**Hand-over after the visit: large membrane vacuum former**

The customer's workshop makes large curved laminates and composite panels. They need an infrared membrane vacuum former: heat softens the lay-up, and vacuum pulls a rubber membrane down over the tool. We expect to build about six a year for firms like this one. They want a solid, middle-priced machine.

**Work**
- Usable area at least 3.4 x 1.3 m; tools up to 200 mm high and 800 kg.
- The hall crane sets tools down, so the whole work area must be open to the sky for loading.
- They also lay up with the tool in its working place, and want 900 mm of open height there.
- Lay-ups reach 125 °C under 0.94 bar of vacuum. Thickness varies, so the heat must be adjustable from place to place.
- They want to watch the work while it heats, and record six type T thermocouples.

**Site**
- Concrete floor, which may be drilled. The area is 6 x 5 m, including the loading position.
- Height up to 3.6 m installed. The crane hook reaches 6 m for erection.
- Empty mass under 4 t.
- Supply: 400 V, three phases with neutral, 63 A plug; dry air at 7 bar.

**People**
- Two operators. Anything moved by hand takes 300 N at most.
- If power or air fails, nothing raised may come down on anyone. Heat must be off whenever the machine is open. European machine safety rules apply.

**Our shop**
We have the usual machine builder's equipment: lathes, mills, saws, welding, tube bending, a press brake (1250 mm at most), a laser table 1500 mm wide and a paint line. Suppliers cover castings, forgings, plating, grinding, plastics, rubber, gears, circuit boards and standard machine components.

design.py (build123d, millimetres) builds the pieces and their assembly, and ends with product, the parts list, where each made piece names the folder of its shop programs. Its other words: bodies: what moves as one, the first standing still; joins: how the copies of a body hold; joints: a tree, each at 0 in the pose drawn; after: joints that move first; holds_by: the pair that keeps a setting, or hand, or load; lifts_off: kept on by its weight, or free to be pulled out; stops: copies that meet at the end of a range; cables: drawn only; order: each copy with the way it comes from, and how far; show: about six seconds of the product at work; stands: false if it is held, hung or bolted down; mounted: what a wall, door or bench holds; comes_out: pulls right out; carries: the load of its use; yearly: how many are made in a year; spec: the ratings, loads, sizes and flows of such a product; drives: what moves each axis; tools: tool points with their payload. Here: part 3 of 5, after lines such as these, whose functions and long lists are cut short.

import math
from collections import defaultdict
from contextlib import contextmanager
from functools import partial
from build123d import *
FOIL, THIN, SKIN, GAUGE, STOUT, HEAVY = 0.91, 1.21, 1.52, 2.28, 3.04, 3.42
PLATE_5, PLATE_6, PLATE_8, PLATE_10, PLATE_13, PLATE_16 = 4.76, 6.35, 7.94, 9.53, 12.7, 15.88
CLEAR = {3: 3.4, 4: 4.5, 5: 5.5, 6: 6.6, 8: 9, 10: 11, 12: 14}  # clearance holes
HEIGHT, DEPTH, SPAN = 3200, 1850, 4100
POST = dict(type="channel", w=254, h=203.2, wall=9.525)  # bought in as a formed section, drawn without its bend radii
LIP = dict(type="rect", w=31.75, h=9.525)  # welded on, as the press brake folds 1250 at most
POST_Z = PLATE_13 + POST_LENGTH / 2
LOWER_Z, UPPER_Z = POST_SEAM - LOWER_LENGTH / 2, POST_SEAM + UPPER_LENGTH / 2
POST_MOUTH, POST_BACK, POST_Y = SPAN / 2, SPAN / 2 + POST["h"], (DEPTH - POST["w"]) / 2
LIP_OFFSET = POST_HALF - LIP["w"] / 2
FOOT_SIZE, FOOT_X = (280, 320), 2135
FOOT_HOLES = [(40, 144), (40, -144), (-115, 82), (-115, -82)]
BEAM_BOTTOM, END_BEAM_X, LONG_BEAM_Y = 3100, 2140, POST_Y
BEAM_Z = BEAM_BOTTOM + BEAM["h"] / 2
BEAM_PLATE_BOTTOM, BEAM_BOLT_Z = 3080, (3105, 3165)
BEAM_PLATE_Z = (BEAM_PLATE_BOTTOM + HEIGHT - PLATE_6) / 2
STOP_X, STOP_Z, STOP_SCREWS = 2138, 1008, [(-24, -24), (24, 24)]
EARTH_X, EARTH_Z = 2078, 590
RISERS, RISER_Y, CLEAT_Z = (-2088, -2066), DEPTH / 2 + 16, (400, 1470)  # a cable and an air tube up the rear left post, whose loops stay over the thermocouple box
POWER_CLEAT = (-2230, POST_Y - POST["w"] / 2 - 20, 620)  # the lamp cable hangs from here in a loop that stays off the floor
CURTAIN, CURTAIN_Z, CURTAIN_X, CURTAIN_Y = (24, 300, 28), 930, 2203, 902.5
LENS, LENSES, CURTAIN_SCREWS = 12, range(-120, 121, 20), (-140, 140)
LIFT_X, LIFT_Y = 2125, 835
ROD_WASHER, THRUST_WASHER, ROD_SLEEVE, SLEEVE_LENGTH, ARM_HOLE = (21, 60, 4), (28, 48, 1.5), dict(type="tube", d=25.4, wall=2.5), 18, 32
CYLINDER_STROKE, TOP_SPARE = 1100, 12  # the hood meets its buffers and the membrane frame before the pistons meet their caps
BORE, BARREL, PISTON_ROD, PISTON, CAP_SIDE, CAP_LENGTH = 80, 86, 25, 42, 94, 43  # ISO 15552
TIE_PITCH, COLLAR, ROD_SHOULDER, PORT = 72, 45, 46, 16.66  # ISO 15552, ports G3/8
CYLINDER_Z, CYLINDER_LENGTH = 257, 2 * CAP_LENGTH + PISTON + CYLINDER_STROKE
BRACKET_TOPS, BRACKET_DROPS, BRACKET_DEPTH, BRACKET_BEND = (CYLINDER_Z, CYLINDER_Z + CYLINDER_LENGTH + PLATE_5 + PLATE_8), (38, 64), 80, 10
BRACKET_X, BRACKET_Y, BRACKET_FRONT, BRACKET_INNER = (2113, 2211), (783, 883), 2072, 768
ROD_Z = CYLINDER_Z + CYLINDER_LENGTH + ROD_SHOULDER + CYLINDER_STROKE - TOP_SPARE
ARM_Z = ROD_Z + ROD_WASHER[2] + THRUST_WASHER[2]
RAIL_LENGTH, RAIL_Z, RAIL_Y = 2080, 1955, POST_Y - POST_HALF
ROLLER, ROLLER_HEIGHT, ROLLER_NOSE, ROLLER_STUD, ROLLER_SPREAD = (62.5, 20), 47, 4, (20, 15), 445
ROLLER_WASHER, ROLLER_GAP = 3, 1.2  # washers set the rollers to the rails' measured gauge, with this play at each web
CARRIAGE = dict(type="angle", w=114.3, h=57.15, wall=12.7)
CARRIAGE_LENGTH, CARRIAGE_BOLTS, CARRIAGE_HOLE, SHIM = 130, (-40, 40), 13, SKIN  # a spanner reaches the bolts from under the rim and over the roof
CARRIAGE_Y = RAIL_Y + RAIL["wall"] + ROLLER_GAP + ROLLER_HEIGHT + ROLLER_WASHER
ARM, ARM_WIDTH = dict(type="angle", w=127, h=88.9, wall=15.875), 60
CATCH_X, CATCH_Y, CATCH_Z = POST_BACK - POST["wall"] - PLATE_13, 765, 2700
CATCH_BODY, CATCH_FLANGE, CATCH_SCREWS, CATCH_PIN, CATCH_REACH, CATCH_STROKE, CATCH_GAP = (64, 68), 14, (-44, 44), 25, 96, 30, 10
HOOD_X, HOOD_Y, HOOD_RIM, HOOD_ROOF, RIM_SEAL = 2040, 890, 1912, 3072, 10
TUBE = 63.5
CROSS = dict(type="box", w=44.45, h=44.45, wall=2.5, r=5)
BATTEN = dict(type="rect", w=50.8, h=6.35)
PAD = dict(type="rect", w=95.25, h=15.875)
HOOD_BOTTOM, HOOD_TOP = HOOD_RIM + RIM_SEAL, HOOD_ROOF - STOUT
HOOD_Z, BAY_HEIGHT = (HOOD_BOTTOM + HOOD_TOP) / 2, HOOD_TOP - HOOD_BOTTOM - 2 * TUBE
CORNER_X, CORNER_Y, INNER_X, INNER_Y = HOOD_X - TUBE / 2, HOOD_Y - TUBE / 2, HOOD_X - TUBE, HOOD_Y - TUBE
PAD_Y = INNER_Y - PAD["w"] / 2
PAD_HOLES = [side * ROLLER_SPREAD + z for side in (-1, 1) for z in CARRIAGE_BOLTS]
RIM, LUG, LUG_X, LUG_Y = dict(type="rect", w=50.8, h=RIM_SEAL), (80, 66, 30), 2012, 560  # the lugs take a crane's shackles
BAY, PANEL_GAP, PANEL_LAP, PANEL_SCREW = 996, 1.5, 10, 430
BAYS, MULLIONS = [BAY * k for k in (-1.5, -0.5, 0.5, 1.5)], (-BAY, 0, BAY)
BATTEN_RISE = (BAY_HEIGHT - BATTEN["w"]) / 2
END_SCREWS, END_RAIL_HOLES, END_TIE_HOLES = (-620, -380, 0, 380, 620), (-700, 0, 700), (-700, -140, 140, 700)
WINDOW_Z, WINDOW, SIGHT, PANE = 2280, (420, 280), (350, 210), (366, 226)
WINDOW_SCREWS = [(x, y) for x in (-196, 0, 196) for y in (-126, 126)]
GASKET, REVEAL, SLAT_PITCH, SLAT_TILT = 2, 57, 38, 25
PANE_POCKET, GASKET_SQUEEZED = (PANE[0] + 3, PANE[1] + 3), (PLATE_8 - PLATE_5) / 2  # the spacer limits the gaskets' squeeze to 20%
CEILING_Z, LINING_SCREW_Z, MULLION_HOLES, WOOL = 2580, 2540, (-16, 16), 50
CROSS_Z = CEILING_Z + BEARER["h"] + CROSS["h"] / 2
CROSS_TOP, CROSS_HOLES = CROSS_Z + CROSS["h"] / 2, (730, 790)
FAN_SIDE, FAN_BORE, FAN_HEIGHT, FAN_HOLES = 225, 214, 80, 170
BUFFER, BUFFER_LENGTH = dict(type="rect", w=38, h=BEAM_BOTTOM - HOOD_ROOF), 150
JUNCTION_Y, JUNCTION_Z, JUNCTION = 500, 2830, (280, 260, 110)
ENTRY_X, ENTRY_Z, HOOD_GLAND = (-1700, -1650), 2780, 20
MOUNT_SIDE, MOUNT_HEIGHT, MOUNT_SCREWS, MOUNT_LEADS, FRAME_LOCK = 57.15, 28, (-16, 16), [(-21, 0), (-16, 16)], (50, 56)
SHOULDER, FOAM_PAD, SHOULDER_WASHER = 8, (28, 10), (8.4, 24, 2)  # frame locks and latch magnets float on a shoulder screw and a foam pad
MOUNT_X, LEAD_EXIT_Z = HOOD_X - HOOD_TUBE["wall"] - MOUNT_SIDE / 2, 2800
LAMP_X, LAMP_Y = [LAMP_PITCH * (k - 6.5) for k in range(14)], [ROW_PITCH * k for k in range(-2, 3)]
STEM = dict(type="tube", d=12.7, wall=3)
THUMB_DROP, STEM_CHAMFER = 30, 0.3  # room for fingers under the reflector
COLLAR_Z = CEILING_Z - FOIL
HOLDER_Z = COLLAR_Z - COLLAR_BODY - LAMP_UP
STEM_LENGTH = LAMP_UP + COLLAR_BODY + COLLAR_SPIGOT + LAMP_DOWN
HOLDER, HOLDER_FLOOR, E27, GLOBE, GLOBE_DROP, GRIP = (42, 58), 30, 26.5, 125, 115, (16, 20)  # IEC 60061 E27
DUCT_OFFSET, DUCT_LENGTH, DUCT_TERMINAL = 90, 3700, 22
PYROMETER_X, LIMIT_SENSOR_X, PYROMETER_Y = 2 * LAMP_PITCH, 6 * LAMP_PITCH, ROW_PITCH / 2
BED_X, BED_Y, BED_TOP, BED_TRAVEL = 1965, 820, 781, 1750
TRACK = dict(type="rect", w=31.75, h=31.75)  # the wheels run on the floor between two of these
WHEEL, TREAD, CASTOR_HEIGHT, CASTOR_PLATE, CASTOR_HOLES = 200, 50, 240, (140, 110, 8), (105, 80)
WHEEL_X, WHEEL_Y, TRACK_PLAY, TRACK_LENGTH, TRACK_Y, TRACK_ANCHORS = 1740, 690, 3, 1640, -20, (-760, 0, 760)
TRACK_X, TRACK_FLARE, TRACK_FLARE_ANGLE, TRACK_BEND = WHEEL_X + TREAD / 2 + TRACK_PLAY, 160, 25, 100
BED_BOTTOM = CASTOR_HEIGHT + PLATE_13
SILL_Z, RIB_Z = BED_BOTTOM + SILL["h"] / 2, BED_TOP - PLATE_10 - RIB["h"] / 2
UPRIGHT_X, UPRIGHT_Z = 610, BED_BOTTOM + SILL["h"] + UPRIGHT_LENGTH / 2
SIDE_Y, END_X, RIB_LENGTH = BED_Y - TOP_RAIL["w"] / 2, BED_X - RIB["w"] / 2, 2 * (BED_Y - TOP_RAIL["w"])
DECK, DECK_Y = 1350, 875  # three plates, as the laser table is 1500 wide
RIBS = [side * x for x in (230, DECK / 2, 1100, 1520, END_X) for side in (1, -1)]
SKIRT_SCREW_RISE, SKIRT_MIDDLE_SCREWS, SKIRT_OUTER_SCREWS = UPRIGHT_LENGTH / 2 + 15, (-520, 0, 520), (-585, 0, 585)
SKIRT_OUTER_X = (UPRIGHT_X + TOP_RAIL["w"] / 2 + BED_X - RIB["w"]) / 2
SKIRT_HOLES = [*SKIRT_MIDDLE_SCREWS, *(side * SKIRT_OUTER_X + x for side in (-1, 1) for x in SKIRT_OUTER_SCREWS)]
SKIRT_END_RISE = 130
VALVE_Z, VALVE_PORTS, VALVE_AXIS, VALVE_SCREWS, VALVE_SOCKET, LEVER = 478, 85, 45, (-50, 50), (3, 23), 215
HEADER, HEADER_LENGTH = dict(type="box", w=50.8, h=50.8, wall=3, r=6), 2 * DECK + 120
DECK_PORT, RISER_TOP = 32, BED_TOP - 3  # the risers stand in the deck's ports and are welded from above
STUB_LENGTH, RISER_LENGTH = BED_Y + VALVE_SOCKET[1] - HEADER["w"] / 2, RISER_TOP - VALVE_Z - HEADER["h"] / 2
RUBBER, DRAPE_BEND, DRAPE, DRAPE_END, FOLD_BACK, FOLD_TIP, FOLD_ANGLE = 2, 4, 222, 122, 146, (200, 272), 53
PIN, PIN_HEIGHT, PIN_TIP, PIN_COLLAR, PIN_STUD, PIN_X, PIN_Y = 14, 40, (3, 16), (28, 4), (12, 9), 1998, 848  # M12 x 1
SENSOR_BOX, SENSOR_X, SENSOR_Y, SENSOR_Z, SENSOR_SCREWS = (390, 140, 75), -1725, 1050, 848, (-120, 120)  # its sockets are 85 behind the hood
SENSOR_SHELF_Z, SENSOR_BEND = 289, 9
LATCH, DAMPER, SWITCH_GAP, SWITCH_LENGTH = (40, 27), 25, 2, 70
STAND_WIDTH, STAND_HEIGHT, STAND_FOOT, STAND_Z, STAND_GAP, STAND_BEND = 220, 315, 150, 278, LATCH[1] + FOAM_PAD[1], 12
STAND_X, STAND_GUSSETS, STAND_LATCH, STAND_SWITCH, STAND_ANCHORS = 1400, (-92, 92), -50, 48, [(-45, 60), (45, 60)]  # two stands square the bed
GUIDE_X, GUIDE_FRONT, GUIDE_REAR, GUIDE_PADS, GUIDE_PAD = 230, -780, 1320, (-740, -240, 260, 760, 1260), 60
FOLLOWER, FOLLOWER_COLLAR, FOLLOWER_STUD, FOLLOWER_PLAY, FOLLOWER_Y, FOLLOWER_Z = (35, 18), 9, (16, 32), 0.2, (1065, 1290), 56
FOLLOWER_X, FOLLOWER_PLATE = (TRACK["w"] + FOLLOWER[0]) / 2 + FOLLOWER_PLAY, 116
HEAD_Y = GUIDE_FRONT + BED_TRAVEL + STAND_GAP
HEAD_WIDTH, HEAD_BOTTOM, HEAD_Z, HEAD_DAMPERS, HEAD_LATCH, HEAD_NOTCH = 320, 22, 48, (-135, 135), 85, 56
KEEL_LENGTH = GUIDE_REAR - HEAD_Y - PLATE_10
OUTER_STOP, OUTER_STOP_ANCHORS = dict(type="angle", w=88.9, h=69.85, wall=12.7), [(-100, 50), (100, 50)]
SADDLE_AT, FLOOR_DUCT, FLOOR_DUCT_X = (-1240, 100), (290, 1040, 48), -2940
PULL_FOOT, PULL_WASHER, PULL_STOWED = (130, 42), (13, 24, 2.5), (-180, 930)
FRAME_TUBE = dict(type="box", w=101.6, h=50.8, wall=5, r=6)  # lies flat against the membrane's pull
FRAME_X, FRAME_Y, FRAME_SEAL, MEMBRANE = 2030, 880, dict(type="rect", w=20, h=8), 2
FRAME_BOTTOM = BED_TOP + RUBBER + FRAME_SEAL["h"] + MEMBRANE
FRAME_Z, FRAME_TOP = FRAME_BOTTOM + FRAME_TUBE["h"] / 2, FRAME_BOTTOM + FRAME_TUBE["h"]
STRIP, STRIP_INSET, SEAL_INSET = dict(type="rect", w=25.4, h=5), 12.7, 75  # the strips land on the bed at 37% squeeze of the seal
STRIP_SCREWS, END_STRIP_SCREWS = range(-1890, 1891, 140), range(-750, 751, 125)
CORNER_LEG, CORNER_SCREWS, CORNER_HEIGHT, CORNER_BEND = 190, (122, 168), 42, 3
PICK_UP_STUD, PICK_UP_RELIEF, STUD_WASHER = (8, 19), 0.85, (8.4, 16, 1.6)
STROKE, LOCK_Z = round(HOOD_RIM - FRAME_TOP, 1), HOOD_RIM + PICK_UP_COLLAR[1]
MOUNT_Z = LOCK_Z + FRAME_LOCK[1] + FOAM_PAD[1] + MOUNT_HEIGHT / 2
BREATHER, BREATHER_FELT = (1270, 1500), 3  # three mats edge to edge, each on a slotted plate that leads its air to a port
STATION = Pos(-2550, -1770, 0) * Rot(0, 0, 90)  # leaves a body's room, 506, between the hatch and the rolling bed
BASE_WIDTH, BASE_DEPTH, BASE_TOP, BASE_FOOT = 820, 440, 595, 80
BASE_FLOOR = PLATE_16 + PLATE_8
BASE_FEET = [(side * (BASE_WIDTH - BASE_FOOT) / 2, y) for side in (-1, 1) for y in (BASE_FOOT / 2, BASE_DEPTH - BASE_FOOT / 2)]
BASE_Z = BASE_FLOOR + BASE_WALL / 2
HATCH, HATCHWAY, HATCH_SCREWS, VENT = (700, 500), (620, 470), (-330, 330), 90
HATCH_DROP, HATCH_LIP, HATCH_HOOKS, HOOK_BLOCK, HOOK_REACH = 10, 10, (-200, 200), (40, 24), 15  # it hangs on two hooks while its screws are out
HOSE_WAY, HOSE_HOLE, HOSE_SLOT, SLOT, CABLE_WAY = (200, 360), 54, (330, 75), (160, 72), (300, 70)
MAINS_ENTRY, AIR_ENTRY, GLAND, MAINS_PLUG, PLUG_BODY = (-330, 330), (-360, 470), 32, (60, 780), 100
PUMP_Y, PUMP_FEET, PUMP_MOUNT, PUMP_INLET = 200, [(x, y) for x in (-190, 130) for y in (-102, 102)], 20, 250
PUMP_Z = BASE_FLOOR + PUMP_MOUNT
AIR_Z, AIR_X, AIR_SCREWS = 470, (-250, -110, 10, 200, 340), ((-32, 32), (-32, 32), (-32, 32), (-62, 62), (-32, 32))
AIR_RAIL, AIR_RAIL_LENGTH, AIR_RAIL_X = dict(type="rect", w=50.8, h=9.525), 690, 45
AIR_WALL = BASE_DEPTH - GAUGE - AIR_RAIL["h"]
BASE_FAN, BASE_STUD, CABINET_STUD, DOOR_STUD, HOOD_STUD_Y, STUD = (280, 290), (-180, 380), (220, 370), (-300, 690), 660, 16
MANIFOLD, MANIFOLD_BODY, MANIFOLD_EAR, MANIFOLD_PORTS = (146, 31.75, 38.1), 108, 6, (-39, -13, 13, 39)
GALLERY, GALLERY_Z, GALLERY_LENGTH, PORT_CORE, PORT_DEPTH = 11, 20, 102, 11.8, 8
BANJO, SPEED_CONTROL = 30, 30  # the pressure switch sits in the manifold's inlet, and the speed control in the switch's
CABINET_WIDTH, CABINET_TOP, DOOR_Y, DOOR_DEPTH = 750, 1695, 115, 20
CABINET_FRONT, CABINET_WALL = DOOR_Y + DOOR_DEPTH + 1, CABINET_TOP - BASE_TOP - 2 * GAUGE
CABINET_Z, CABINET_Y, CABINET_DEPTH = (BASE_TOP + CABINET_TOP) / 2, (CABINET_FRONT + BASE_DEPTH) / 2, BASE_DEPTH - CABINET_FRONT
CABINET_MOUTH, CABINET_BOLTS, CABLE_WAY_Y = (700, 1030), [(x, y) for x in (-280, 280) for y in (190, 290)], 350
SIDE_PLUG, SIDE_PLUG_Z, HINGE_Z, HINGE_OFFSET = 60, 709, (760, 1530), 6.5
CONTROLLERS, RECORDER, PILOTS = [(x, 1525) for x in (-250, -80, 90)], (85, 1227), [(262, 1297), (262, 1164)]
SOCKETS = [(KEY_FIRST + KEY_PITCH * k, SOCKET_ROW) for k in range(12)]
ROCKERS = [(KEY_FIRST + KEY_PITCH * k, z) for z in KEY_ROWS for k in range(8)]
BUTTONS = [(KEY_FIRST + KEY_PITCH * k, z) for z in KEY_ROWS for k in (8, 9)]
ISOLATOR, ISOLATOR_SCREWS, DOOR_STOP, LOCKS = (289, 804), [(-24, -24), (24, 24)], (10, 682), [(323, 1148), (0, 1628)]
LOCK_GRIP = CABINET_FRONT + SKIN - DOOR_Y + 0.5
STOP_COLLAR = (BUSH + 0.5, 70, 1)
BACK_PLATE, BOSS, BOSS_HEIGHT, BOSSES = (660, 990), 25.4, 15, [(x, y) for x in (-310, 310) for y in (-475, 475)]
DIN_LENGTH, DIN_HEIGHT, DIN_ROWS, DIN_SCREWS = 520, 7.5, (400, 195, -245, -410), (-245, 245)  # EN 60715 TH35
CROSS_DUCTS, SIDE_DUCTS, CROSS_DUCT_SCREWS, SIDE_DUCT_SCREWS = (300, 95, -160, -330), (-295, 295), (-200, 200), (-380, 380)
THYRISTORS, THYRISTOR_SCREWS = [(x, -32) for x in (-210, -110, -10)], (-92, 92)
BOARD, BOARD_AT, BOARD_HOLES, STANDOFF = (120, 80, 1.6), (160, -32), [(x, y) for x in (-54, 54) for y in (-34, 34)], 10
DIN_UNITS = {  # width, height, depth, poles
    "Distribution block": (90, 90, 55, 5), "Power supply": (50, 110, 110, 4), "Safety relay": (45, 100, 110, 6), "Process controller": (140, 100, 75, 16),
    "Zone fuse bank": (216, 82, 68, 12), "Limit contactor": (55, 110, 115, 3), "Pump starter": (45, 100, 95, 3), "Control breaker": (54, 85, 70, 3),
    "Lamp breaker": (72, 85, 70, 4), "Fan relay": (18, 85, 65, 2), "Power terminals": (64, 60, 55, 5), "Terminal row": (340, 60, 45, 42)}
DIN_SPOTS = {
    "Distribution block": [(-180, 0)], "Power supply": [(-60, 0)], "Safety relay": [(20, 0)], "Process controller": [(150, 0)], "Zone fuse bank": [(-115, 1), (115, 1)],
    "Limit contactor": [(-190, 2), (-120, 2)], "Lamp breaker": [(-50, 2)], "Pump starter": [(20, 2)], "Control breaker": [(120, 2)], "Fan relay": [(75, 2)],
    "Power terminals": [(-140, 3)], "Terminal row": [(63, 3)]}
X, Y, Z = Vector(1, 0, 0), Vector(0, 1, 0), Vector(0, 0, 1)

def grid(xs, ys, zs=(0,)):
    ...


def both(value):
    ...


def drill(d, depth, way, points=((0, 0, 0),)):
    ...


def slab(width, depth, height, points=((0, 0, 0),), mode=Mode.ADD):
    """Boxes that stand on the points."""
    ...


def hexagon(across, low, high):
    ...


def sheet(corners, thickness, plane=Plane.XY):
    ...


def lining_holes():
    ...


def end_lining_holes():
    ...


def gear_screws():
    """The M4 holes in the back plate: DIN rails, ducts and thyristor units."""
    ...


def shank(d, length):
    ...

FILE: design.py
def make_din_unit(name):
    """Stands on the rail's flanges, and snaps behind them."""
    width, height, depth, poles = DIN_UNITS[name]
    with BuildPart() as unit:
        slab(width, height, 0.7 * depth)
        slab(width, 0.5 * height, depth)
        for side in (-1, 1):
            sheet([(side * y, z) for y, z in ((17.6, 0), (17.6, -1), (17, -1), (17, -1.5), (18.5, -5), (19.5, -5), (19.5, 0))], width, Plane.YZ.offset(-width / 2))
        drill(min(0.6 * width / poles, 7), 6, -Z, grid([width * ((k + 0.5) / poles - 0.5) for k in range(poles)], both(0.38 * height), [0.7 * depth]))
    return unit.part


def make_wiring_duct(length, screws):
    with BuildPart() as duct:
        slab(length, 40, 60)
        slab(length, 36, 60, [(0, 0, 2)], Mode.SUBTRACT)
        slab(10, 40, 50, grid(range(20 - length // 2, length // 2, 25), [0], [12]), Mode.SUBTRACT)
        drill(CLEAR[4], 2, Z, grid(screws, [0]))
    return duct.part


def make_thyristor_unit():
    with BuildPart() as unit:
        slab(80, 200, 3)
        slab(2.5, 164, 55, grid(range(-36, 37, 12), [0]))  # heat sink
        slab(80, 164, 70, [(0, 0, 55)])
        drill(CLEAR[4], 3, Z, grid([0], THYRISTOR_SCREWS))
    return unit.part


def make_board_standoff():
    with BuildPart() as standoff:
        hexagon(5.5, 0, STANDOFF)
        shank(3, 6)
        drill(3, 7, -Z, [(0, 0, STANDOFF)])
    return standoff.part


# ================================================================ layout, in the order of assembly

PLACES, BODIES, JOINS, ORDER = defaultdict(list), defaultdict(list), [], []
BENCHES = [ORDER]
SIDES, CORNERS = (-1, 1), [(-1, -1), (-1, 1), (1, -1), (1, 1)]
HALF_TURN, UPSIDE_DOWN = Rot(0, 0, 180), Rot(180, 0, 0)
FAN_SCREWS = grid(both(FAN_HOLES / 2), both(FAN_HOLES / 2))


def at(x, y, z, along=X, up=Z):
    return Plane((x, y, z), along, up).location


def facing(x, y, z, normal):
    """Upright on a wall that looks along the normal."""
    return at(x, y, z, Z.cross(normal), normal)


def leaf(x, y, z, along, normal, thickness):
    """A sheet upright on a wall, turned over if its X must run the other way."""
    over = along.cross(Z).dot(normal) < 0
    return facing(*(Vector(x, y, z) + normal * thickness * over), along.cross(Z))


def on(places, points=((0, 0),), z=0, turn=Location()):
    return [place * Pos(p[0], p[1], z) * turn for place in places for p in points]


def halves(*places):
    return [turn * place for place in places for turn in (Location(), HALF_TURN)]


def every(*names):
    return [f"{name}-{k + 1}" for name in names for k in range(len(PLACES[name]))]


def place_of(copy):
    name, number = copy.rsplit("-", 1)
    return PLACES[name][int(number) - 1]


def numbers(vector):
    return [round(v, 3) + 0 for v in vector]


def add_step(copies, moves):
    way = {"path": [numbers(m) for m in moves]} if len(moves) > 1 else {"from": numbers(moves[0].normalized()), "travel": round(moves[0].length)} if moves else {}
    BENCHES[-1].append({"put": copies, **way})


def put(body, name, places, *moves, to=(), how="weld", count=1, singly=False, with_last=False):
    """Adds copies to a body, joins each to the nearest of the pieces named, and records its way in: vectors, or a length along its own Z."""
    hosts, batches = every(*([to] if isinstance(to, str) else to)), defaultdict(list)
    for place in places:
        PLACES[name].append(place)
        copy = f"{name}-{len(PLACES[name])}"
        BODIES[body].append(copy)
        JOINS.extend([copy, host, how] for host in sorted(hosts, key=lambda h: (place_of(h).position - place.position).length)[:count])
        way = tuple(tuple(numbers(m if isinstance(m, Vector) else Plane(place).z_dir * m)) for m in moves)
        batches[way, singly and copy].append(copy)
    for (way, _), copies in batches.items():
        BENCHES[-1][-1]["put"].extend(copies) if with_last else add_step(copies, [Vector(m) for m in way])


@contextmanager
def aside(name, *moves):
    """What is put meanwhile is built on the bench, and then goes in as one."""
    BENCHES.append([])
    yield
    ORDER.append({"group": f"{name} {len(ORDER)}", "steps": BENCHES.pop()})
    add_step(["@" + ORDER[-1]["group"]], moves)


def rivet_nuts(seats, *tubes):
    """Sets a nut under each seat, in the hood's tube that has its hole there."""
    def off_axis(tube, seat):
        local = (place_of(tube).inverse() * seat).position
        return math.hypot(local.Y, local.Z)

    for k, seat in enumerate(seats, len(PLACES["Rivet nut"]) + 1):
        JOINS.append([f"Rivet nut-{k}", min(every(*tubes), key=partial(off_axis, seat=seat)), "crimp"])
    put("hood", "Rivet nut", seats, 30)


def lay_out_posts():
    fit = partial(put, "portal")
    fit("Foot plate", [at(sx * FOOT_X, sy * POST_Y, 0, sx * X) for sx, sy in CORNERS])
    for sx, sy in CORNERS:
        post, inward = "Post" if sx == sy else "Stop post", -sx * X
        fit(post, [at(sx * POST_BACK, sy * POST_Y, LOWER_Z, Z, inward)], 100 * Z, to="Foot plate")
        fit("Upper post", [at(sx * POST_BACK, sy * POST_Y, UPPER_Z, Z, inward)], 100 * Z, to=post)
        lengths, lip_x = dict(to=(post, "Upper post"), count=2), sx * (POST_MOUTH + LIP["h"] / 2)
        fit("Catch pad", [facing(sx * (CATCH_X + PLATE_13), sy * CATCH_Y, CATCH_Z, inward)], 250, to="Upper post")
        fit("Guide rail" if sx < 0 else "Wide guide rail", [at(sx * LIFT_X, sy * RAIL_Y, RAIL_Z, Z, sy * Y)], 150 * inward, **lengths)
        fit("Post lip", [at(lip_x, sy * (POST_Y - LIP_OFFSET), POST_Z, Z, inward)], 50, **lengths)
        fit("Outer post lip", [at(lip_x, sy * (POST_Y + LIP_OFFSET), POST_Z, Z, -sy * X)], 50 * inward, **lengths)
    fit("Cable cleat", [facing(sum(RISERS) / 2, DEPTH / 2, z, Y) for z in CLEAT_Z], 40, to="Stop post")
    fit("Power cleat", [facing(POWER_CLEAT[0], POST_Y - POST["w"] / 2, POWER_CLEAT[2], -Y)], 50, to="Stop post")
    fit("Foot anchor", on(PLACES["Foot plate"], FOOT_HOLES, PLATE_13), 50, to="Foot plate", how="glue")
    fit("End beam", [at(x, 0, BEAM_Z, Y) for x in both(END_BEAM_X)], 150, to="Upper post", count=2)
    curtains = [place for sx, sy in CORNERS for place in (facing(sx * (POST_MOUTH + LIP["h"]), sy * CURTAIN_Y, CURTAIN_Z, sx * X), facing(sx * CURTAIN_X, sy * RAIL_Y, CURTAIN_Z, sy * Y))]
    fit("Light curtain", curtains, (HEIGHT - CURTAIN_Z + CURTAIN[1]) * Z)
    fit("Button screw M5x16", on(curtains, grid([0], CURTAIN_SCREWS), -POST["wall"], UPSIDE_DOWN), 30)
    for k, (sx, sy) in enumerate(CORNERS, 1):
        x, y, catch = sx * LIFT_X, sy * LIFT_Y, facing(sx * CATCH_X, sy * CATCH_Y, CATCH_Z, -sx * X)
        fit("Catch cylinder", [catch], 20, 30 * sy * Y, 250)
        put(f"catch {k}", "Catch pin", [catch], with_last=True)
        fit("Cap screw M10x25", on([catch], grid([0], CATCH_SCREWS), CATCH_FLANGE), 250)
        barrel = at(x, y, CYLINDER_Z, sx * X)
        with aside("cylinder", -38 * sy * Y, -350 * sx * X):
            fit("Cylinder barrel", [barrel])
            put("hood", "Piston rod", [at(x, y, ROD_Z)], with_last=True)
            fit("Flow control", [at(x + sx * CAP_SIDE / 2, y, CYLINDER_Z + CAP_LENGTH / 2, -sy * Y, sx * X)], 30)
            fit("Air silencer", [facing(x + sx * CAP_SIDE / 2, y, CYLINDER_Z + CYLINDER_LENGTH - CAP_LENGTH / 2, sx * X)], 30)
            ties = grid(both(TIE_PITCH / 2), both(TIE_PITCH / 2))
            fit("Cylinder shim", on([barrel], z=CYLINDER_LENGTH), CYLINDER_STROKE + 200)
            for top, move in zip(BRACKET_TOPS, (-50, CYLINDER_STROKE + 200)):
                fit("Cylinder bracket" if sx == sy else "Mirrored cylinder bracket", [at(x, y, top, sx * X, -Z)], move * Z)
            fit("Cap screw M10x20", on([barrel], ties, -PLATE_8, UPSIDE_DOWN), 40)
            fit("Cap screw M10x25", on([barrel], ties, CYLINDER_LENGTH + PLATE_5 + PLATE_8), 40)
            if (sx, sy) == CORNERS[0]:
                for z in (CYLINDER_STROKE - TOP_SPARE - STROKE, CYLINDER_STROKE - TOP_SPARE):
                    fit("Reed switch", [at(x + TIE_PITCH / 2, y + TIE_PITCH / 2, CYLINDER_Z + CAP_LENGTH + PISTON / 2 + z, X + Y)], 30 * (X + Y), to="Cylinder barrel", how="clamp")
        heights = [top - drop for top in BRACKET_TOPS for drop in BRACKET_DROPS]
        fit("Button screw M8x20", [facing(*p, sx * X) for p in grid([sx * POST_BACK], [sy * v for v in BRACKET_Y], heights)]
            + [facing(*p, sy * Y) for p in grid([sx * v for v in BRACKET_X], [sy * DEPTH / 2], heights)], 30)
        fit("Button screw M8x12", [facing(sx * EARTH_X, sy * POST_Y + side * POST["w"] / 2, EARTH_Z, side * Y) for side in SIDES], 30)
        put("hood", "Rod washer", [at(x, y, ROD_Z)], 650)
        put("hood", "Rod sleeve", [at(x, y, ROD_Z + ROD_WASHER[2] + SLEEVE_LENGTH / 2, Z, X)], 650 * Z)
        put("hood", "Thrust washer", [at(x, y, ROD_Z + ROD_WASHER[2])], 650)
    stations = halves(facing(STOP_X, -DEPTH / 2, STOP_Z, -Y))
    for station in stations:
        fit("Stop station", [station], 50)
        fit("Stop mushroom", on([station], z=36), with_last=True)
    fit("Button screw M4x10", on(stations, STOP_SCREWS, 3), 60)


def lay_out_top_beams():
    fit = partial(put, "portal")
    sleeves = [at(sx * LIFT_X, sy * LIFT_Y, ROD_Z + ROD_WASHER[2] + SLEEVE_LENGTH) for sx, sy in CORNERS]
    put("hood", "Rod washer", sleeves, 650)
    put("hood", "Rod nut", on(sleeves, z=ROD_WASHER[2]), 650)
    for sy in SIDES:
        plates = [facing(sx * POST_MOUTH, sy * POST_Y, BEAM_PLATE_Z, -sx * X) for sx in SIDES]
        with aside("top beam", 200 * Z):
            fit("Long beam", [at(0, sy * LONG_BEAM_Y, BEAM_Z)])
            fit("Beam plate", plates, -50, to="Long beam")
            fit("Post cap", [at(x, sy * POST_Y, HEIGHT - PLATE_6) for x in both((POST_MOUTH - PLATE_10 + POST_BACK) / 2)], 50, to="Beam plate")
            fit("Top buffer", [at(x, sy * LONG_BEAM_Y, BEAM_BOTTOM - BUFFER["h"] / 2) for x in BAYS], -50, to="Long beam", how="glue")
        fit("Hex bolt M10x20", on(plates, grid(both(LIP_OFFSET), [z - BEAM_PLATE_Z for z in BEAM_BOLT_Z]), PLATE_10), 40)

def lay_out_skeleton():
    fit = partial(put, "hood")
    low, high = HOOD_BOTTOM + TUBE / 2, HOOD_TOP - TUBE / 2
    fit("Hood corner post", [at(sx * CORNER_X, sy * CORNER_Y, HOOD_Z, Z, sx * X) for sx, sy in CORNERS])
    fit("Hood long rail", halves(at(0, CORNER_Y, low, X, -Y)), -100 * Z, to="Hood corner post", count=2)
    fit("Hood long rail", halves(at(0, CORNER_Y, high)), 100, to="Hood corner post", count=2)
    fit("Hood end rail", halves(at(CORNER_X, 0, low, Y, -X), at(CORNER_X, 0, high, Y, -X)), -100, to="Hood corner post", count=2)
    fit("Hood mullion", halves(*[at(x, CORNER_Y, HOOD_Z, Z, -Y) for x in MULLIONS]), -100, to="Hood long rail", count=2)
    fit("Hood cross member", [at(x, 0, CROSS_Z, Y) for x in MULLIONS], 500, to="Hood mullion", count=1)
    fit("Hood end tie", halves(at(INNER_X + CROSS["h"] / 2, 0, CROSS_Z, Y, -X)), -100, to="Hood corner post", count=2)
    fit("Roof bow", [at(x, 0, HOOD_TOP - CROSS["h"] / 2, Y) for x in MULLIONS], 100, to="Hood long rail", count=2)
    fit("Buffer seat", halves(*[at(x, INNER_Y - CROSS["w"] / 2, HOOD_TOP - CROSS["h"] / 2) for x in BAYS]), 100, to="Hood long rail")
    JOINS.extend([member, mullion, "weld"] for member in every("Hood cross member") for mullion in every("Hood mullion")
                 if abs(place_of(member).position.X - place_of(mullion).position.X) < 1 and [member, mullion, "weld"] not in JOINS)
    fit("Lamp bearer", [at(0, y, CEILING_Z) for y in LAMP_Y], SPAN * X, to=("Hood cross member", "Hood end tie"), count=5)
    levels = [HOOD_Z + z for z in both(BATTEN_RISE)]
    fit("Panel batten", halves(*[facing(*p, Y) for p in grid(BAYS, [HOOD_Y - BATTEN["h"] / 2], levels)]), 50, to="Hood long rail")
    fit("End batten", halves(*[facing(HOOD_X - BATTEN["h"] / 2, 0, z, X) for z in levels]), 50, to="Hood end rail")
    fit("Carriage pad", [at(sx * (HOOD_X - PAD["h"] / 2), sy * PAD_Y, HOOD_Z, Z, sx * X) for sx, sy in CORNERS], 50, to=("Hood corner post", "Hood end rail"), count=3)
    fit("Lift arm", [at(sx * HOOD_X, sy * LIFT_Y, ARM_Z + ARM["wall"], sx * Y, -Z) for sx, sy in CORNERS], -550, to=("Hood corner post", "Carriage pad"), count=2)
    for sx, sy in CORNERS:
        fit("Catch hook", [at(sx * HOOD_X, sy * CATCH_Y + sx * PLATE_13 / 2, CATCH_Z + CATCH_PIN / 2 + CATCH_GAP, sx * X, -sx * Y)], 100 * sx * X, to="Carriage pad")
    fit("Lifting lug", [facing(sx * LUG_X, sy * LUG_Y, HOOD_TOP, sx * X) for sx, sy in CORNERS], 80 * Z, to="Hood end rail")
    fit("Earth stud", [at(-INNER_X - CROSS["h"] / 2, HOOD_STUD_Y, CROSS_TOP)], 30, to="Hood end tie")


def lay_out_window(name, panel, glazed, louvred):
    fit = partial(put, "hood")
    window, out = panel * Pos(0, WINDOW_Z - HOOD_Z, 0), Plane(panel).z_dir
    with aside("window panel", 120 * out):
        fit(name, [panel])
        fit("Window backing", on([window], z=-PLATE_6), -30, to=name)
        fit("Window reveal", [window * place for place in halves(at(0, -SIGHT[1] / 2 - THIN, -PLATE_6 - REVEAL / 2, X, Y))], -80 * out, to="Window backing", singly=True)
        if louvred:
            slats = on([window], grid([0], [SLAT_PITCH * k for k in range(-2, 3)]), -PLATE_6 - REVEAL / 2, Rot(90 + SLAT_TILT, 0, 0))
            fit("Window slat", slats, -80 * out, to="Window reveal", count=2)
        z = SKIN + (PLATE_8 if glazed else SKIN)
        glazing = [("Window spacer", SKIN), ("Window gasket", SKIN), ("Window pane", SKIN + GASKET_SQUEEZED), ("Window gasket", z - GASKET)]
        for layer, level in (glazing if glazed else [("Outlet guard", SKIN)]) + [("Window frame", z)]:
            fit(layer, on([window], z=level), 30)
        JOINS.extend([gasket, every("Window pane")[-1], "glue"] for gasket in every("Window gasket")[-2:] if glazed)  # stuck to the glass, they keep its edge off the spacer
        fit("Button screw M5x20" if glazed else "Button screw M5x12", on([window], WINDOW_SCREWS, z + STOUT), 40)


def lay_out_hood_walls():
    fit = partial(put, "hood")
    ducts = [at(0, y + DUCT_OFFSET, CROSS_TOP) for y in LAMP_Y]
    units = [at(x, sum(CROSS_HOLES) / 2, CROSS_TOP) for x in MULLIONS[:2]]
    duct_seats, unit_seats = on(ducts, grid(both(BAY), [0])), on(units, grid([0], both((CROSS_HOLES[1] - CROSS_HOLES[0]) / 2)))
    wall_seats = {sy: [facing(sx * x, sy * INNER_Y, WINDOW_Z + z, -sy * Y) for sx in SIDES for x, z, _ in lining_holes()] for sy in SIDES}
    end_seats = on(halves(facing(INNER_X, 0, WINDOW_Z, -X)), end_lining_holes())
    rivet_nuts(duct_seats + unit_seats, "Hood cross member")
    rivet_nuts(wall_seats[-1] + wall_seats[1] + ROOF_SEATS, "Hood long rail", "Hood mullion")
    rivet_nuts(end_seats, "Hood end rail", "Hood end tie")
    fit("Terminal duct", ducts, SPAN * X)
    fit("Frame valve", units[:1], 20 * Z, 200 * X)
    fit("Signal box", units[1:], 20 * Z, 200 * X)
    fit("Button screw M5x12", on(duct_seats, z=1.5) + on(unit_seats, z=3), 70)
    fronts, rears, ends = [facing(x, -HOOD_Y, HOOD_Z, -Y) for x in BAYS], [facing(x, HOOD_Y, HOOD_Z, Y) for x in BAYS], halves(facing(HOOD_X, 0, HOOD_Z, X))
    for panel in fronts:
        lay_out_window("Front panel", panel, glazed=True, louvred=False)
    lay_out_window("End panel", ends[0], glazed=True, louvred=True)
    lay_out_window("End entry panel", ends[1], glazed=False, louvred=True)  # the cooling air's outlet
    fit("Rear entry panel", rears[:1], 50)
    fit("Rear panel", rears[1:], 50)
    screws = on(fronts + rears, grid(both(PANEL_SCREW), both(BATTEN_RISE)), SKIN) + on(ends, grid(END_SCREWS, both(BATTEN_RISE)), SKIN)
    under_box = lambda p: p.X < -HOOD_X and p.Z > JUNCTION_Z and abs(p.Y - JUNCTION_Y) < JUNCTION[0] / 2
    fit("Button screw M5x10", [screw for screw in screws if not under_box(screw.position)], 30)
    fit("Hood gland", [facing(x, HOOD_Y + SKIN, ENTRY_Z, Y) for x in ENTRY_X], 30)
    fit("Hood gland nut", on(PLACES["Hood gland"], z=-SKIN, turn=UPSIDE_DOWN), 30)
    down = -750 * Z
    for sy, wool, lining in ((-1, "Window insulation", "Front lining"), (1, "Rear insulation", "Rear lining")):
        fit(wool, [facing(x, sy * INNER_Y, WINDOW_Z, sy * Y) for x in BAYS], -70, down)
        for sx in SIDES:
            fit(lining, [leaf(0, sy * INNER_Y, WINDOW_Z, sx * X, -sy * Y, FOIL)], -10 * sy * Y, down)
            JOINS.extend([copy, every(lining)[-1], "glue"] for copy in every(wool) if place_of(copy).position.X * sx > 0)
        fit("Button screw M5x12", on(wall_seats[sy], z=FOIL), 30)
    fit("End insulation", halves(facing(INNER_X, 0, WINDOW_Z, X)), -70, down)
    fit("End lining", halves(facing(INNER_X, 0, WINDOW_Z, -X)), 10, down, to="End insulation", how="glue")
    fit("Button screw M5x12", on(end_seats, z=FOIL), 30)


def lay_out_lamps():
    fit = partial(put, "hood")
    for name in ("Inner reflector", "Outer reflector"):
        fit(name, halves(at(0, 0, COLLAR_Z)), -700)
    fit("Lamp collar", [at(x, y, COLLAR_Z) for x, y in LAMPS], -40)
    for name, z, travel in (("Lamp stem", 0, -STEM_LENGTH - 40), ("Lamp holder", 0, -30), ("Cord grip", STEM_LENGTH, 30), ("Lamp", -HOLDER_FLOOR, -50)):
        for k, (x, y) in enumerate(LAMPS):
            put(f"lamp {k + 1}", name, [at(x, y, HOLDER_Z + z)], travel, with_last=k > 0)
    fit("Thumb screw", [facing(x, y - STEM["d"] / 2 - 12, COLLAR_Z - THUMB_DROP, -Y) for x, y in LAMPS], 90, -700 * Z)
    fit("Pyrometer", halves(at(PYROMETER_X, PYROMETER_Y, COLLAR_Z)), -120)
    fit("Limit sensor", halves(at(LIMIT_SENSOR_X, PYROMETER_Y, COLLAR_Z)), -120)
    fit("Sensor nut", on(PLACES["Pyrometer"] + PLACES["Limit sensor"], z=FOIL), 120)


def lay_out_hood():
    fit = partial(put, "hood")
    lay_out_skeleton()
    lay_out_hood_walls()
    lay_out_lamps()
    for sx, sy in CORNERS:
        y, lock = sy * CORNER_Y, at(sx * CORNER_X, sy * CORNER_Y, LOCK_Z)
        with aside("frame lock", -150 * Z):
            fit("Lock mount", [at(sx * MOUNT_X, y, MOUNT_Z - MOUNT_HEIGHT / 2, sx * X)])
            fit("Foam pad", on([lock], z=FRAME_LOCK[1]), -30, to="Lock mount", how="glue")
            fit("Frame lock", [lock], -30, to="Foam pad", how="glue")
            fit("Shoulder washer", on([lock], z=FRAME_LOCK[1] + FOAM_PAD[1] + MOUNT_HEIGHT), 30)
            fit("Long shoulder screw", on([lock], z=FRAME_LOCK[1]), 70)
        fit("Button screw M6x16", [facing(sx * HOOD_X, y + dy, MOUNT_Z, sx * X) for dy in MOUNT_SCREWS], 30)
        fit("Lead grommet", [facing(sx * INNER_X, y, LEAD_EXIT_Z, -sx * X)], 100, to="Hood corner post", how="snap")
        for z in both(ROLLER_SPREAD):
            seat = facing(sx * LIFT_X, sy * CARRIAGE_Y, HOOD_Z + z, -sy * Y)
            fit("Carriage shim", [at(sx * HOOD_X, sy * PAD_Y, HOOD_Z + z, -sy * Y, sx * X)], 150)
            with aside("carriage", 150 * sx * X):
                fit("Carriage", [at(sx * (HOOD_X + SHIM), sy * CARRIAGE_Y, HOOD_Z + z, sx * sy * Z, sy * Y)])
                fit("Roller washer", [seat], 30)
                fit("Roller hub", on([seat], z=ROLLER_WASHER), 40)
                put(f"roller {len(PLACES['Roller hub'])}", "Roller ring", on([seat], z=ROLLER_WASHER), with_last=True)
        fit("Flange bolt", [facing(sx * (HOOD_X + SHIM + CARRIAGE["wall"]), sy * PAD_Y, HOOD_Z + z, sx * X) for z in PAD_HOLES], 140)
    fit("Tube plug", [at(sx * CORNER_X, sy * CORNER_Y, HOOD_TOP - 15) for sx, sy in CORNERS], 40, to="Hood corner post", how="press")
    roofs = [at(x, 0, HOOD_TOP) for x in BAYS]
    for roof in roofs:
        with aside("roof", 50 * Z):
            fit("Roof panel", [roof])
            fit("Fan frame", on([roof], z=STOUT), 50)
            fit("Fan rotor", on([roof], z=STOUT), with_last=True)
            fit("Button screw M5x16", on([roof], FAN_SCREWS, STOUT + 4), 100)
            fit("Lock nut M5", on([roof], FAN_SCREWS, turn=UPSIDE_DOWN), 30)
    fit("Button screw M5x12", on(ROOF_SEATS, z=STOUT), 100)
    fit("Long rim seal", halves(at(0, CORNER_Y, HOOD_RIM + RIM_SEAL / 2)), -30, to="Hood long rail", how="glue")
    fit("End rim seal", halves(at(CORNER_X, 0, HOOD_RIM + RIM_SEAL / 2, Y)), -30, to="Hood end rail", how="glue")


def lay_out_junction_box():
    box = facing(-HOOD_X - SKIN, JUNCTION_Y, JUNCTION_Z, -X)
    put("hood", "Junction box", [box], 250)
    put("hood", "Button screw M5x10", on([box], [(JUNCTION_Y - y, HOOD_Z + BATTEN_RISE - JUNCTION_Z) for y in END_SCREWS[3:]], 2), 250)


def lay_out_floor():
    fit = partial(put, "portal")
    fit("Floor rail", [at(sx * TRACK_X, TRACK_Y, TRACK["h"] / 2, -Y, sx * X) for sx in SIDES], 100 * Z)
    fit("Rail anchor", [at(x, TRACK_Y + y, TRACK["h"]) for x in both(TRACK_X + TRACK["w"] / 2) for y in TRACK_ANCHORS], 70, to="Floor rail", how="glue")
    y = BED_Y + STAND_GAP
    for x in both(STAND_X):
        fit("Home stand", [at(x, y, 0)], 100)
        fit("Stand gusset", [facing(x + dx - PLATE_6 / 2, y + PLATE_10, PLATE_10, X) for dx in STAND_GUSSETS], 200 * Y, to="Home stand")
        fit("Stand anchor", on([at(x, y, 0)], STAND_ANCHORS, PLATE_10), 50, to="Home stand", how="glue")
        lay_out_buffer("portal", "Home stand", BED_Y, STAND_Z, [x], x + STAND_LATCH)
        fit("Home switch", [facing(x + STAND_SWITCH, y, STAND_Z, -Y)], -80)
    fit("Guide pad", [at(GUIDE_X, y, 0) for y in GUIDE_PADS], 50)
    fit("Guide bar", [at(GUIDE_X, (GUIDE_FRONT + GUIDE_REAR) / 2, PLATE_16 + TRACK["h"] / 2, Y)], 50, to="Guide pad", count=len(GUIDE_PADS))
    fit("Guide anchor", on(PLACES["Guide pad"], z=PLATE_16 + TRACK["h"]), 70, to="Guide bar", how="glue")
    fit("Hose saddle", [at(*SADDLE_AT, 0)], 60)
    fit("Floor duct", [at(FLOOR_DUCT_X, 0, 0)], 60)


def lay_out_buffer(body, plate, y, z, dampers, latch):
    """Shock absorbers and a latch magnet on a plate, with their faces at y."""
    fit, absorbers = partial(put, body), [facing(x, y, z, Y) for x in dampers]
    fit("Shock absorber", absorbers, -120)
    fit("Absorber nut", on(absorbers, z=STAND_GAP + PLATE_10), 100)
    fit("Foam pad", [facing(latch, y + LATCH[1], z, Y)], -50, to=plate, how="glue")
    fit("Latch magnet", [facing(latch, y, z, Y)], -50, to="Foam pad", how="glue")
    fit("Shoulder screw", [facing(latch, y + LATCH[1], z, Y)], 60)


def lay_out_outer_stop():
    stop = at(GUIDE_X, GUIDE_FRONT, 0, -X)
    put("portal", "Outer stop", [stop], -300 * Y)
    put("portal", "Foot anchor", on([stop], OUTER_STOP_ANCHORS, OUTER_STOP["wall"]), 50, -200 * Y, to="Outer stop", how="glue")


def lay_out_chassis():
    fit = partial(put, "bed")
    rails = ("Bed bottom rail", "Bed top rail")
    fit(rails[0], halves(at(0, SIDE_Y, SILL_Z)))
    fit("Bed rail cap", [facing(sx * (BED_X - STOUT), sy * SIDE_Y, SILL_Z, sx * X) for sx, sy in CORNERS], 30, to=rails[0])
    fit("Bed sill", [at(x, 0, SILL_Z, Y) for x in (-WHEEL_X, 0, WHEEL_X, GUIDE_X)], 120, to=rails[0], count=2)
    fit("Bed end sill", halves(at(END_X, 0, SILL_Z, Y)), 120, to=rails[0], count=2)
    fit("Bed upright", [at(sx * UPRIGHT_X, sy * SIDE_Y, UPRIGHT_Z, Z, sy * Y) for sx, sy in CORNERS], 50 * Z, to=rails[0])
    fit("Bed corner upright", [at(sx * END_X, sy * SIDE_Y, UPRIGHT_Z, Z, sx * X) for sx, sy in CORNERS], 50 * Z, to=rails[0])
    fit(rails[1], halves(at(0, SIDE_Y, RIB_Z)), 50, to=("Bed upright", "Bed corner upright"), count=2)
    JOINS.extend([copy, rail, "weld"] for copy in every("Bed corner upright") for rail in every(rails[1]) if place_of(copy).position.Y * place_of(rail).position.Y > 0)
    fit("Bed rib", [at(x, 0, RIB_Z, Y) for x in RIBS], 150, to=rails[1], count=2)
    fit("Middle deck plate", [at(0, 0, BED_TOP - PLATE_10)], 50, to=("Bed rib", rails[1]), count=6)
    fit("End deck plate", halves(at(DECK, 0, BED_TOP - PLATE_10)), 50, to="Bed rib", count=4)
    JOINS.extend([copy, host, "weld"] for copy in every("End deck plate") for host in every("Middle deck plate", rails[1]))
    fit("Vacuum riser", [at(x, 0, RISER_TOP - RISER_LENGTH / 2, Z, X) for x in (-DECK, 0, DECK)], -150 * Z, to=("Middle deck plate", "End deck plate"))
    with aside("header", -40 * Z, SPAN * X):
        fit("Vacuum header", [at(0, 0, VALVE_Z)])
        fit("Header cap", halves(facing(HEADER_LENGTH / 2, 0, VALVE_Z, X)), 30, to="Vacuum header")
    JOINS.extend([copy, "Vacuum header-1", "weld"] for copy in every("Vacuum riser"))
    fit("Valve pipe", [at(x, -(HEADER["w"] + STUB_LENGTH) / 2, VALVE_Z, Y) for x in both(UPRIGHT_X - VALVE_PORTS)], -900 * Y, to="Vacuum header")
    fit("Castor pad", [at(x, y, CASTOR_HEIGHT, Y) for x in (-WHEEL_X, WHEEL_X, 0) for y in both(WHEEL_Y)], -30, to="Bed sill")
    fit("Tow pad", [facing(x, -BED_Y, STAND_Z, -Y) for x in both(UPRIGHT_X)], 30, to=rails[0])
    fit("Sensor bracket", [at(SENSOR_X, BED_Y, SENSOR_SHELF_Z)], 200 * Y, to=rails[0])
    keel_y, keel_z = GUIDE_REAR - KEEL_LENGTH / 2, (FOLLOWER_Z + PLATE_13 + BED_BOTTOM) / 2
    fit("Guide arm", [at(GUIDE_X, (BED_Y + GUIDE_REAR) / 2, SILL_Z, Y)], 100 * Y, to=rails[0])
    fit("Bed rail cap", [facing(GUIDE_X, GUIDE_REAR, SILL_Z, Y)], 30, to="Guide arm")
    fit("Arm web", [facing(GUIDE_X - PLATE_13 / 2, keel_y, keel_z, X)], -50 * Z, to="Guide arm")
    fit("Arm head", [facing(GUIDE_X, HEAD_Y + PLATE_10, 0, -Y)], -100 * Z, to=("Guide arm", "Arm web"), count=2)
    fit("Roller plate", [at(GUIDE_X, keel_y, FOLLOWER_Z)], -50, to=("Arm web", "Arm head"), count=2)


def lay_out_bed():
    fit = partial(put, "bed")
    lay_out_chassis()
    pads = PLACES["Castor pad"]
    for k, pad in enumerate(pads, 1):
        fit("Castor fork", [pad], -50)
        put(f"wheel {k}", "Castor wheel", on([pad], z=WHEEL / 2 - CASTOR_HEIGHT, turn=Rot(90, 0, 0)), with_last=True)
    fit("Cap screw M10x20", on(pads, grid(both(CASTOR_HOLES[0] / 2), both(CASTOR_HOLES[1] / 2)), -CASTOR_PLATE[2], UPSIDE_DOWN), 240)
    for k, seat in enumerate([at(GUIDE_X + x, y, FOLLOWER_Z, X, -Z) for y in FOLLOWER_Y for x in both(FOLLOWER_X)], 1):
        fit("Follower stud", [seat], 50)
        put(f"follower {k}", "Follower ring", [seat], with_last=True)
    fit("Follower nut", on(PLACES["Follower stud"], z=-PLATE_13, turn=UPSIDE_DOWN), 40)
    lay_out_buffer("bed", "Arm head", HEAD_Y - STAND_GAP, HEAD_Z, [GUIDE_X + x for x in HEAD_DAMPERS], GUIDE_X + HEAD_LATCH)
    fit("Bed middle panel", [facing(0, -BED_Y, UPRIGHT_Z, -Y)], 50)
    fit("Bed rear panel", [facing(0, BED_Y, UPRIGHT_Z, Y)], 550)
    fit("Bed end panel", halves(facing(BED_X, 0, UPRIGHT_Z, X)), 50)
    for sy in SIDES:
        fit("Bed outer panel", [leaf(sx * SKIRT_OUTER_X, sy * BED_Y, UPRIGHT_Z, sx * X, sy * Y, SKIN) for sx in SIDES], 100 * sy * Y, 600 * Z)
    fit("Button screw M5x10", on(halves(facing(0, -BED_Y, UPRIGHT_Z, -Y)), grid(SKIRT_HOLES, both(SKIRT_SCREW_RISE)), SKIN)
        + on(PLACES["Bed end panel"], grid(both(SIDE_Y), both(SKIRT_END_RISE)), SKIN), 100, 600 * Z)
    for sx, lever, insert in ((-1, "vacuum lever", "Valve tail"), (1, "vent lever", "Vent filter")):
        valve = at(sx * UPRIGHT_X, -BED_Y, VALVE_Z, -sx * X, -Y)
        with aside("valve", -160 * Y):
            fit("Valve body", [valve], to="Valve pipe", how="glue")  # epoxy, as the pipe is steel
            put(lever, "Valve lever", [valve], with_last=True)
            fit(insert, on([valve], [(-VALVE_PORTS, 0)], VALVE_SOCKET[1], UPSIDE_DOWN), 50, to="Valve body", how="glue")
        fit("Button screw M5x10", on([valve], grid([0], VALVE_SCREWS), 5), 120)
    fit("Middle drape", halves(at(0, 0, BED_TOP)), 350, to="Middle deck plate", how="glue", singly=True)
    fit("End drape", halves(at(DECK, 0, BED_TOP)), 350, to="End deck plate", how="glue")
    JOINS.extend([*pair, "glue"] for pair in (every("Middle drape"), *zip(every("End drape"), every("Middle drape"))))
    for name, x in (("Datum pin", -PIN_X), ("Locating pin", PIN_X)):
        fit(name, [at(x, y, BED_TOP) for y in both(PIN_Y)], 40)
    fit("Air plate", [at(0, 0, BED_TOP + RUBBER)], 60, to="Middle drape", how="rests", count=2)
    fit("Air plate", halves(at(BREATHER[0], 0, BED_TOP + RUBBER)), 60, to="End drape", how="rests")
    for plate in PLACES["Air plate"]:
        fit("Breather", on([plate], z=STOUT), 60, to="Air plate", how="rests")
    fit("Thermocouple box", [facing(SENSOR_X, SENSOR_Y, SENSOR_Z, -Y)], 200 * Z)
    fit("Button screw M5x12", [facing(SENSOR_X + x, SENSOR_Y + PLATE_6, SENSOR_Z, Y) for x in SENSOR_SCREWS], 30)


def lay_out_membrane_frame():
    fit = partial(put, "membrane frame")
    half, under = FRAME_TUBE["w"] / 2, FRAME_BOTTOM - MEMBRANE
    fit("Frame long tube", halves(at(0, FRAME_Y - half, FRAME_Z)))
    fit("Frame end tube", halves(at(FRAME_X - half, 0, FRAME_Z, -Y)), 80, to="Frame long tube", count=2)
    for sx, sy in CORNERS:
        stud, inside = at(sx * CORNER_X, sy * CORNER_Y, FRAME_TOP), (20, 60 * sx * X)
        fit("Pick-up stud", [stud], 30)
        fit("Stud washer", on([stud], z=-FRAME_TUBE["wall"], turn=UPSIDE_DOWN), *inside)
        fit("Lock nut M8", on([stud], z=-FRAME_TUBE["wall"] - STUD_WASHER[2], turn=UPSIDE_DOWN), *inside)
        fit("Frame corner", [at(sx * FRAME_X, sy * (FRAME_Y + STOUT), FRAME_Z, sx * X, -sy * Y)], 80 * Z)
        fit("Button screw M5x10", [facing(sx * (FRAME_X - c), sy * (FRAME_Y + STOUT), FRAME_Z, sy * Y) for c in CORNER_SCREWS]
            + [facing(sx * (FRAME_X + STOUT), sy * (FRAME_Y - c), FRAME_Z, sx * X) for c in CORNER_SCREWS], 30)
    fit("Middle membrane", [at(0, 0, under)], -30)
    fit("End membrane", halves(at(0, 0, under)), -30, to="Middle membrane", how="glue")
    fit("Seam strip", halves(at(DECK / 2, 0, FRAME_BOTTOM)), 80, to="Middle membrane", how="glue")
    JOINS.extend([strip, skin, "glue"] for strip, skin in zip(every("Seam strip"), every("End membrane")))
    for name, strip, screws in (("Long clamp strip", at(0, FRAME_Y - STRIP_INSET, under - STRIP["h"] / 2, X, -Z), STRIP_SCREWS),
                                ("End clamp strip", at(FRAME_X - STRIP_INSET, 0, under - STRIP["h"] / 2, Y, -Z), END_STRIP_SCREWS)):
        fit(name, halves(strip), 30)
        fit("Sunk screw M4x12", on(halves(strip), grid(screws, [0]), STRIP["h"] / 2), 30)
    z = under - FRAME_SEAL["h"] / 2
    fit("Long frame seal", halves(at(0, FRAME_Y - SEAL_INSET, z)), -30, to=("Middle membrane", "End membrane"), how="glue", count=3)
    fit("End frame seal", halves(at(FRAME_X - SEAL_INSET, 0, z, Y)), -30, to="Long frame seal", how="glue", count=2)
    JOINS.extend([seal, skin, "glue"] for seal, skin in zip(every("End frame seal"), every("End membrane")))


def front(x, y, z):
    """On a face of the base or cabinet that looks to its front."""
    return STATION * facing(x, y, z, -Y)


OUT = Plane(front(0, 0, 0)).z_dir
GEAR, DOOR = front(0, BASE_DEPTH - SKIN - BOSS_HEIGHT - PLATE_6, CABINET_Z), front(0, DOOR_Y, 0)
HINGE_PIN = (-CABINET_WIDTH / 2 - HINGE_OFFSET, CABINET_FRONT - 0.5)
STOWING_PADS = [STATION * facing(PULL_STOWED[0], BASE_DEPTH, PULL_STOWED[1] + z, Y) for z in both(UPRIGHT_X)]


def lay_out_base():
    fit, middle = partial(put, "portal"), BASE_DEPTH / 2
    fit("Base foot", on([STATION], BASE_FEET), 50)
    fit("Base floor", on([STATION], [(0, middle)], PLATE_16), 50, to="Base foot", count=4)
    fit("Base shell", [front(0, BASE_DEPTH, BASE_Z)], 50 * Z, to="Base floor")
    fit("Air rail", [front(AIR_RAIL_X, AIR_WALL + AIR_RAIL["h"] / 2, AIR_Z)], 450, to="Base shell")
    fit("Tow pad", STOWING_PADS[:1], 30, to="Base shell")
    fit("Earth stud", [front(BASE_STUD[0], BASE_DEPTH - GAUGE, BASE_STUD[1])], 450, to="Base shell")
    fit("Base front", [front(0, STOUT, BASE_Z)], 50, to=("Base floor", "Base shell"), count=2)
    fit("Plate boss", [front(x, STOUT + BOSS_HEIGHT, BASE_Z - HATCH_DROP) for x in HATCH_SCREWS], -30, to="Base front")
    fit("Base top", on([STATION], [(0, middle)], BASE_TOP - STOUT), 50, to=("Base front", "Base shell"), count=2)
    fit("Plate boss", on([STATION], CABINET_BOLTS, BASE_TOP - STOUT - BOSS_HEIGHT), -30, to="Base top")
    fan, across = front(BASE_FAN[0], BASE_DEPTH - GAUGE, BASE_FAN[1]), Plane(DOOR).x_dir
    for x, y in BASE_FEET:
        fit("Base anchor", [STATION * Pos(x, y, BASE_FLOOR)], 150, -x * across, 500 * OUT, to="Base floor", how="glue")
    fit("Fan frame", [fan], 90, -150 * across, 400)
    fit("Fan rotor", [fan], with_last=True)
    fit("Button screw M5x16", on([fan], FAN_SCREWS, -GAUGE, UPSIDE_DOWN), 30)
    fit("Lock nut M5", on([fan], FAN_SCREWS, 4), 90)
    gland, grommet = [STATION * facing(x, BASE_DEPTH, z, Y) for x, z in (MAINS_ENTRY, AIR_ENTRY)]
    fit("Mains gland", [gland], 50)
    fit("Gland nut", on([gland], z=-GAUGE, turn=UPSIDE_DOWN), 60, 100 * across)
    fit("Base grommet", [grommet], 30, to="Base shell", how="snap")
    units = [front(x, AIR_WALL, AIR_Z) for x in AIR_X]
    for name, unit, x, holes in zip(("Filter regulator", "Lift valve", "Release valve", "Air manifold", "Air distributor"), units, AIR_X, AIR_SCREWS):
        screw, foot = ("Button screw M5x12", MANIFOLD_EAR) if name == "Air manifold" else ("Button screw M5x10", 3)
        fit(name, [unit], 100, -60 * Z - x * across, 400)
        fit(screw, on([unit], grid(holes, [0]), foot), 80)
    fit("Pressure switch", on(PLACES["Air manifold"], [(-MANIFOLD_BODY / 2, 0)], GALLERY_Z, Rot(0, -90, 0)), 20, 30 * OUT)
    fit("Air fitting", on(PLACES["Air manifold"], grid(MANIFOLD_PORTS, [0]), MANIFOLD[2]), 20)
    fit("Speed control", on(PLACES["Pressure switch"], z=BANJO), 20)
    pump = STATION * Pos(0, PUMP_Y, PUMP_Z)
    fit("Pump mount", on([pump], PUMP_FEET, -PUMP_MOUNT), 70, 400 * OUT)
    with aside("pump", 30 * Z, 400 * OUT):
        fit("Vacuum pump", [pump])
        fit("Inlet filter", on([pump], z=PUMP_INLET), 40)
        for name, x in (("Vacuum control valve", 80), ("Pump tail", 165)):
            fit(name, [STATION * at(x, *HOSE_WAY, Z, X)], 40)
    fit("Cap screw M8x16", on([pump], PUMP_FEET, 6), 440, 400 * OUT)
    fit("Vent grille", [STATION * facing(-BASE_WIDTH / 2, middle, BASE_Z - 12, -X)], 30, to="Base shell", how="snap")
    for name, spot in (("Hose grommet", HOSE_WAY), ("Cable entry frame", HOSE_SLOT)):
        fit(name, [STATION * facing(BASE_WIDTH / 2, *spot, X)], 40, to="Base shell", how="snap")
    fit("Mains plug", [STATION * at(*MAINS_PLUG, PLUG_BODY / 2, Y, X)], 150 * Z)
    with aside("hatch", (HOOK_REACH + 3) * Z, 60 * OUT):
        fit("Base hatch", [front(0, 0, BASE_Z - HATCH_DROP)])
        hooks = on(PLACES["Base hatch"], grid(HATCH_HOOKS, [(HOOK_BLOCK[1] - HATCHWAY[1]) / 2]), -HEAVY)
        fit("Hook block", hooks, -30, to="Base hatch")
        fit("Hook tongue", on(hooks, [(0, -(HOOK_REACH + 5) / 2)], -HEAVY), -30, to="Hook block")
    fit("Hatch screw", on(PLACES["Base hatch"], [(HATCH_SCREWS[0], 0)], SKIN) + on(PLACES["Base hatch"], [(HATCH_SCREWS[1], 0)], SKIN, HALF_TURN), 40)


def lay_out_gear():
    fit, screws = partial(put, "portal"), gear_screws()
    fit("Back plate", on([GEAR], z=-PLATE_6))
    fit("DIN rail", on([GEAR], grid([0], DIN_ROWS)), 30)
    fit("Cross duct", on([GEAR], grid([0], CROSS_DUCTS)), 30)
    fit("Side duct", on([GEAR], grid(SIDE_DUCTS, [0]), turn=Rot(0, 0, 90)), 80)
    fit("Thyristor unit", on([GEAR], THYRISTORS), 80)
    fit("Button screw M4x10", on([GEAR], screws["rail"], 1) + on([GEAR], screws["duct"], 2) + on([GEAR], screws["thyristor"], 3), 140)
    for name, spots in DIN_SPOTS.items():
        fit(name, on([GEAR], [(x, DIN_ROWS[row]) for x, row in spots], DIN_HEIGHT), 140, to="DIN rail", how="snap")
    board = on([GEAR], [BOARD_AT])
    fit("Board standoff", on(board, BOARD_HOLES), 140)
    fit("Interlock board", on(board, z=STANDOFF), 140)
    fit("Cap screw M3x6", on(board, BOARD_HOLES, STANDOFF + BOARD[2]), 140)

def lay_out_door():
    fit, door = partial(put, "door"), "Cabinet door"
    fit(door, [front(0, DOOR_Y + SKIN, CABINET_Z)])
    fit("Earth stud", on([DOOR], [DOOR_STUD], -SKIN, UPSIDE_DOWN), 30, to=door)
    fit("Hinge socket", [STATION * Pos(*HINGE_PIN, z) for z in HINGE_Z], -30 * Plane(DOOR).x_dir, to=door)
    for name, face, spots in (("Temperature controller", "Controller display", CONTROLLERS), ("Chart recorder", "Recorder chart", [RECORDER]),
                              ("Thermocouple socket", None, SOCKETS), ("Zone switch", None, ROCKERS)):
        fit(name, on([DOOR], spots), 180, to=door, how="snap")
        if face:
            fit(face, on([DOOR], spots), with_last=True)
    fit("Stop collar", on([DOOR], [DOOR_STOP]), 30)
    for name, spots, seat in (("Pilot lamp", PILOTS, 0), ("Push button", BUTTONS, 0), ("Door stop button", [DOOR_STOP], STOP_COLLAR[2])):
        fit(name, on([DOOR], spots, seat), 70)
        fit("Panel nut", on([DOOR], spots, -SKIN, UPSIDE_DOWN), 70)
    for k, lock in enumerate(LOCK_PLACES, 1):
        fit("Lock barrel", [lock], 50)
        put(f"lock {k}", "Lock plug", [lock], with_last=True)
        fit("Panel nut", on([lock], z=-SKIN, turn=UPSIDE_DOWN), 50)
        put(f"lock {k}", "Lock cam", on([lock], z=-LOCK_GRIP - 3), -30)
        put(f"lock {k}", "Button screw M4x10", on([lock], z=-LOCK_GRIP - 3, turn=UPSIDE_DOWN), 30)
    fit("Isolator", on([DOOR], [ISOLATOR]), -50)
    fit("Isolator handle", on([DOOR], [ISOLATOR]), 50)
    fit("Button screw M4x10", on(PLACES["Isolator"], ISOLATOR_SCREWS, 3), 50)


LOCK_PLACES = on([DOOR], LOCKS[:1], turn=Rot(0, 0, -90)) + on([DOOR], LOCKS[1:])
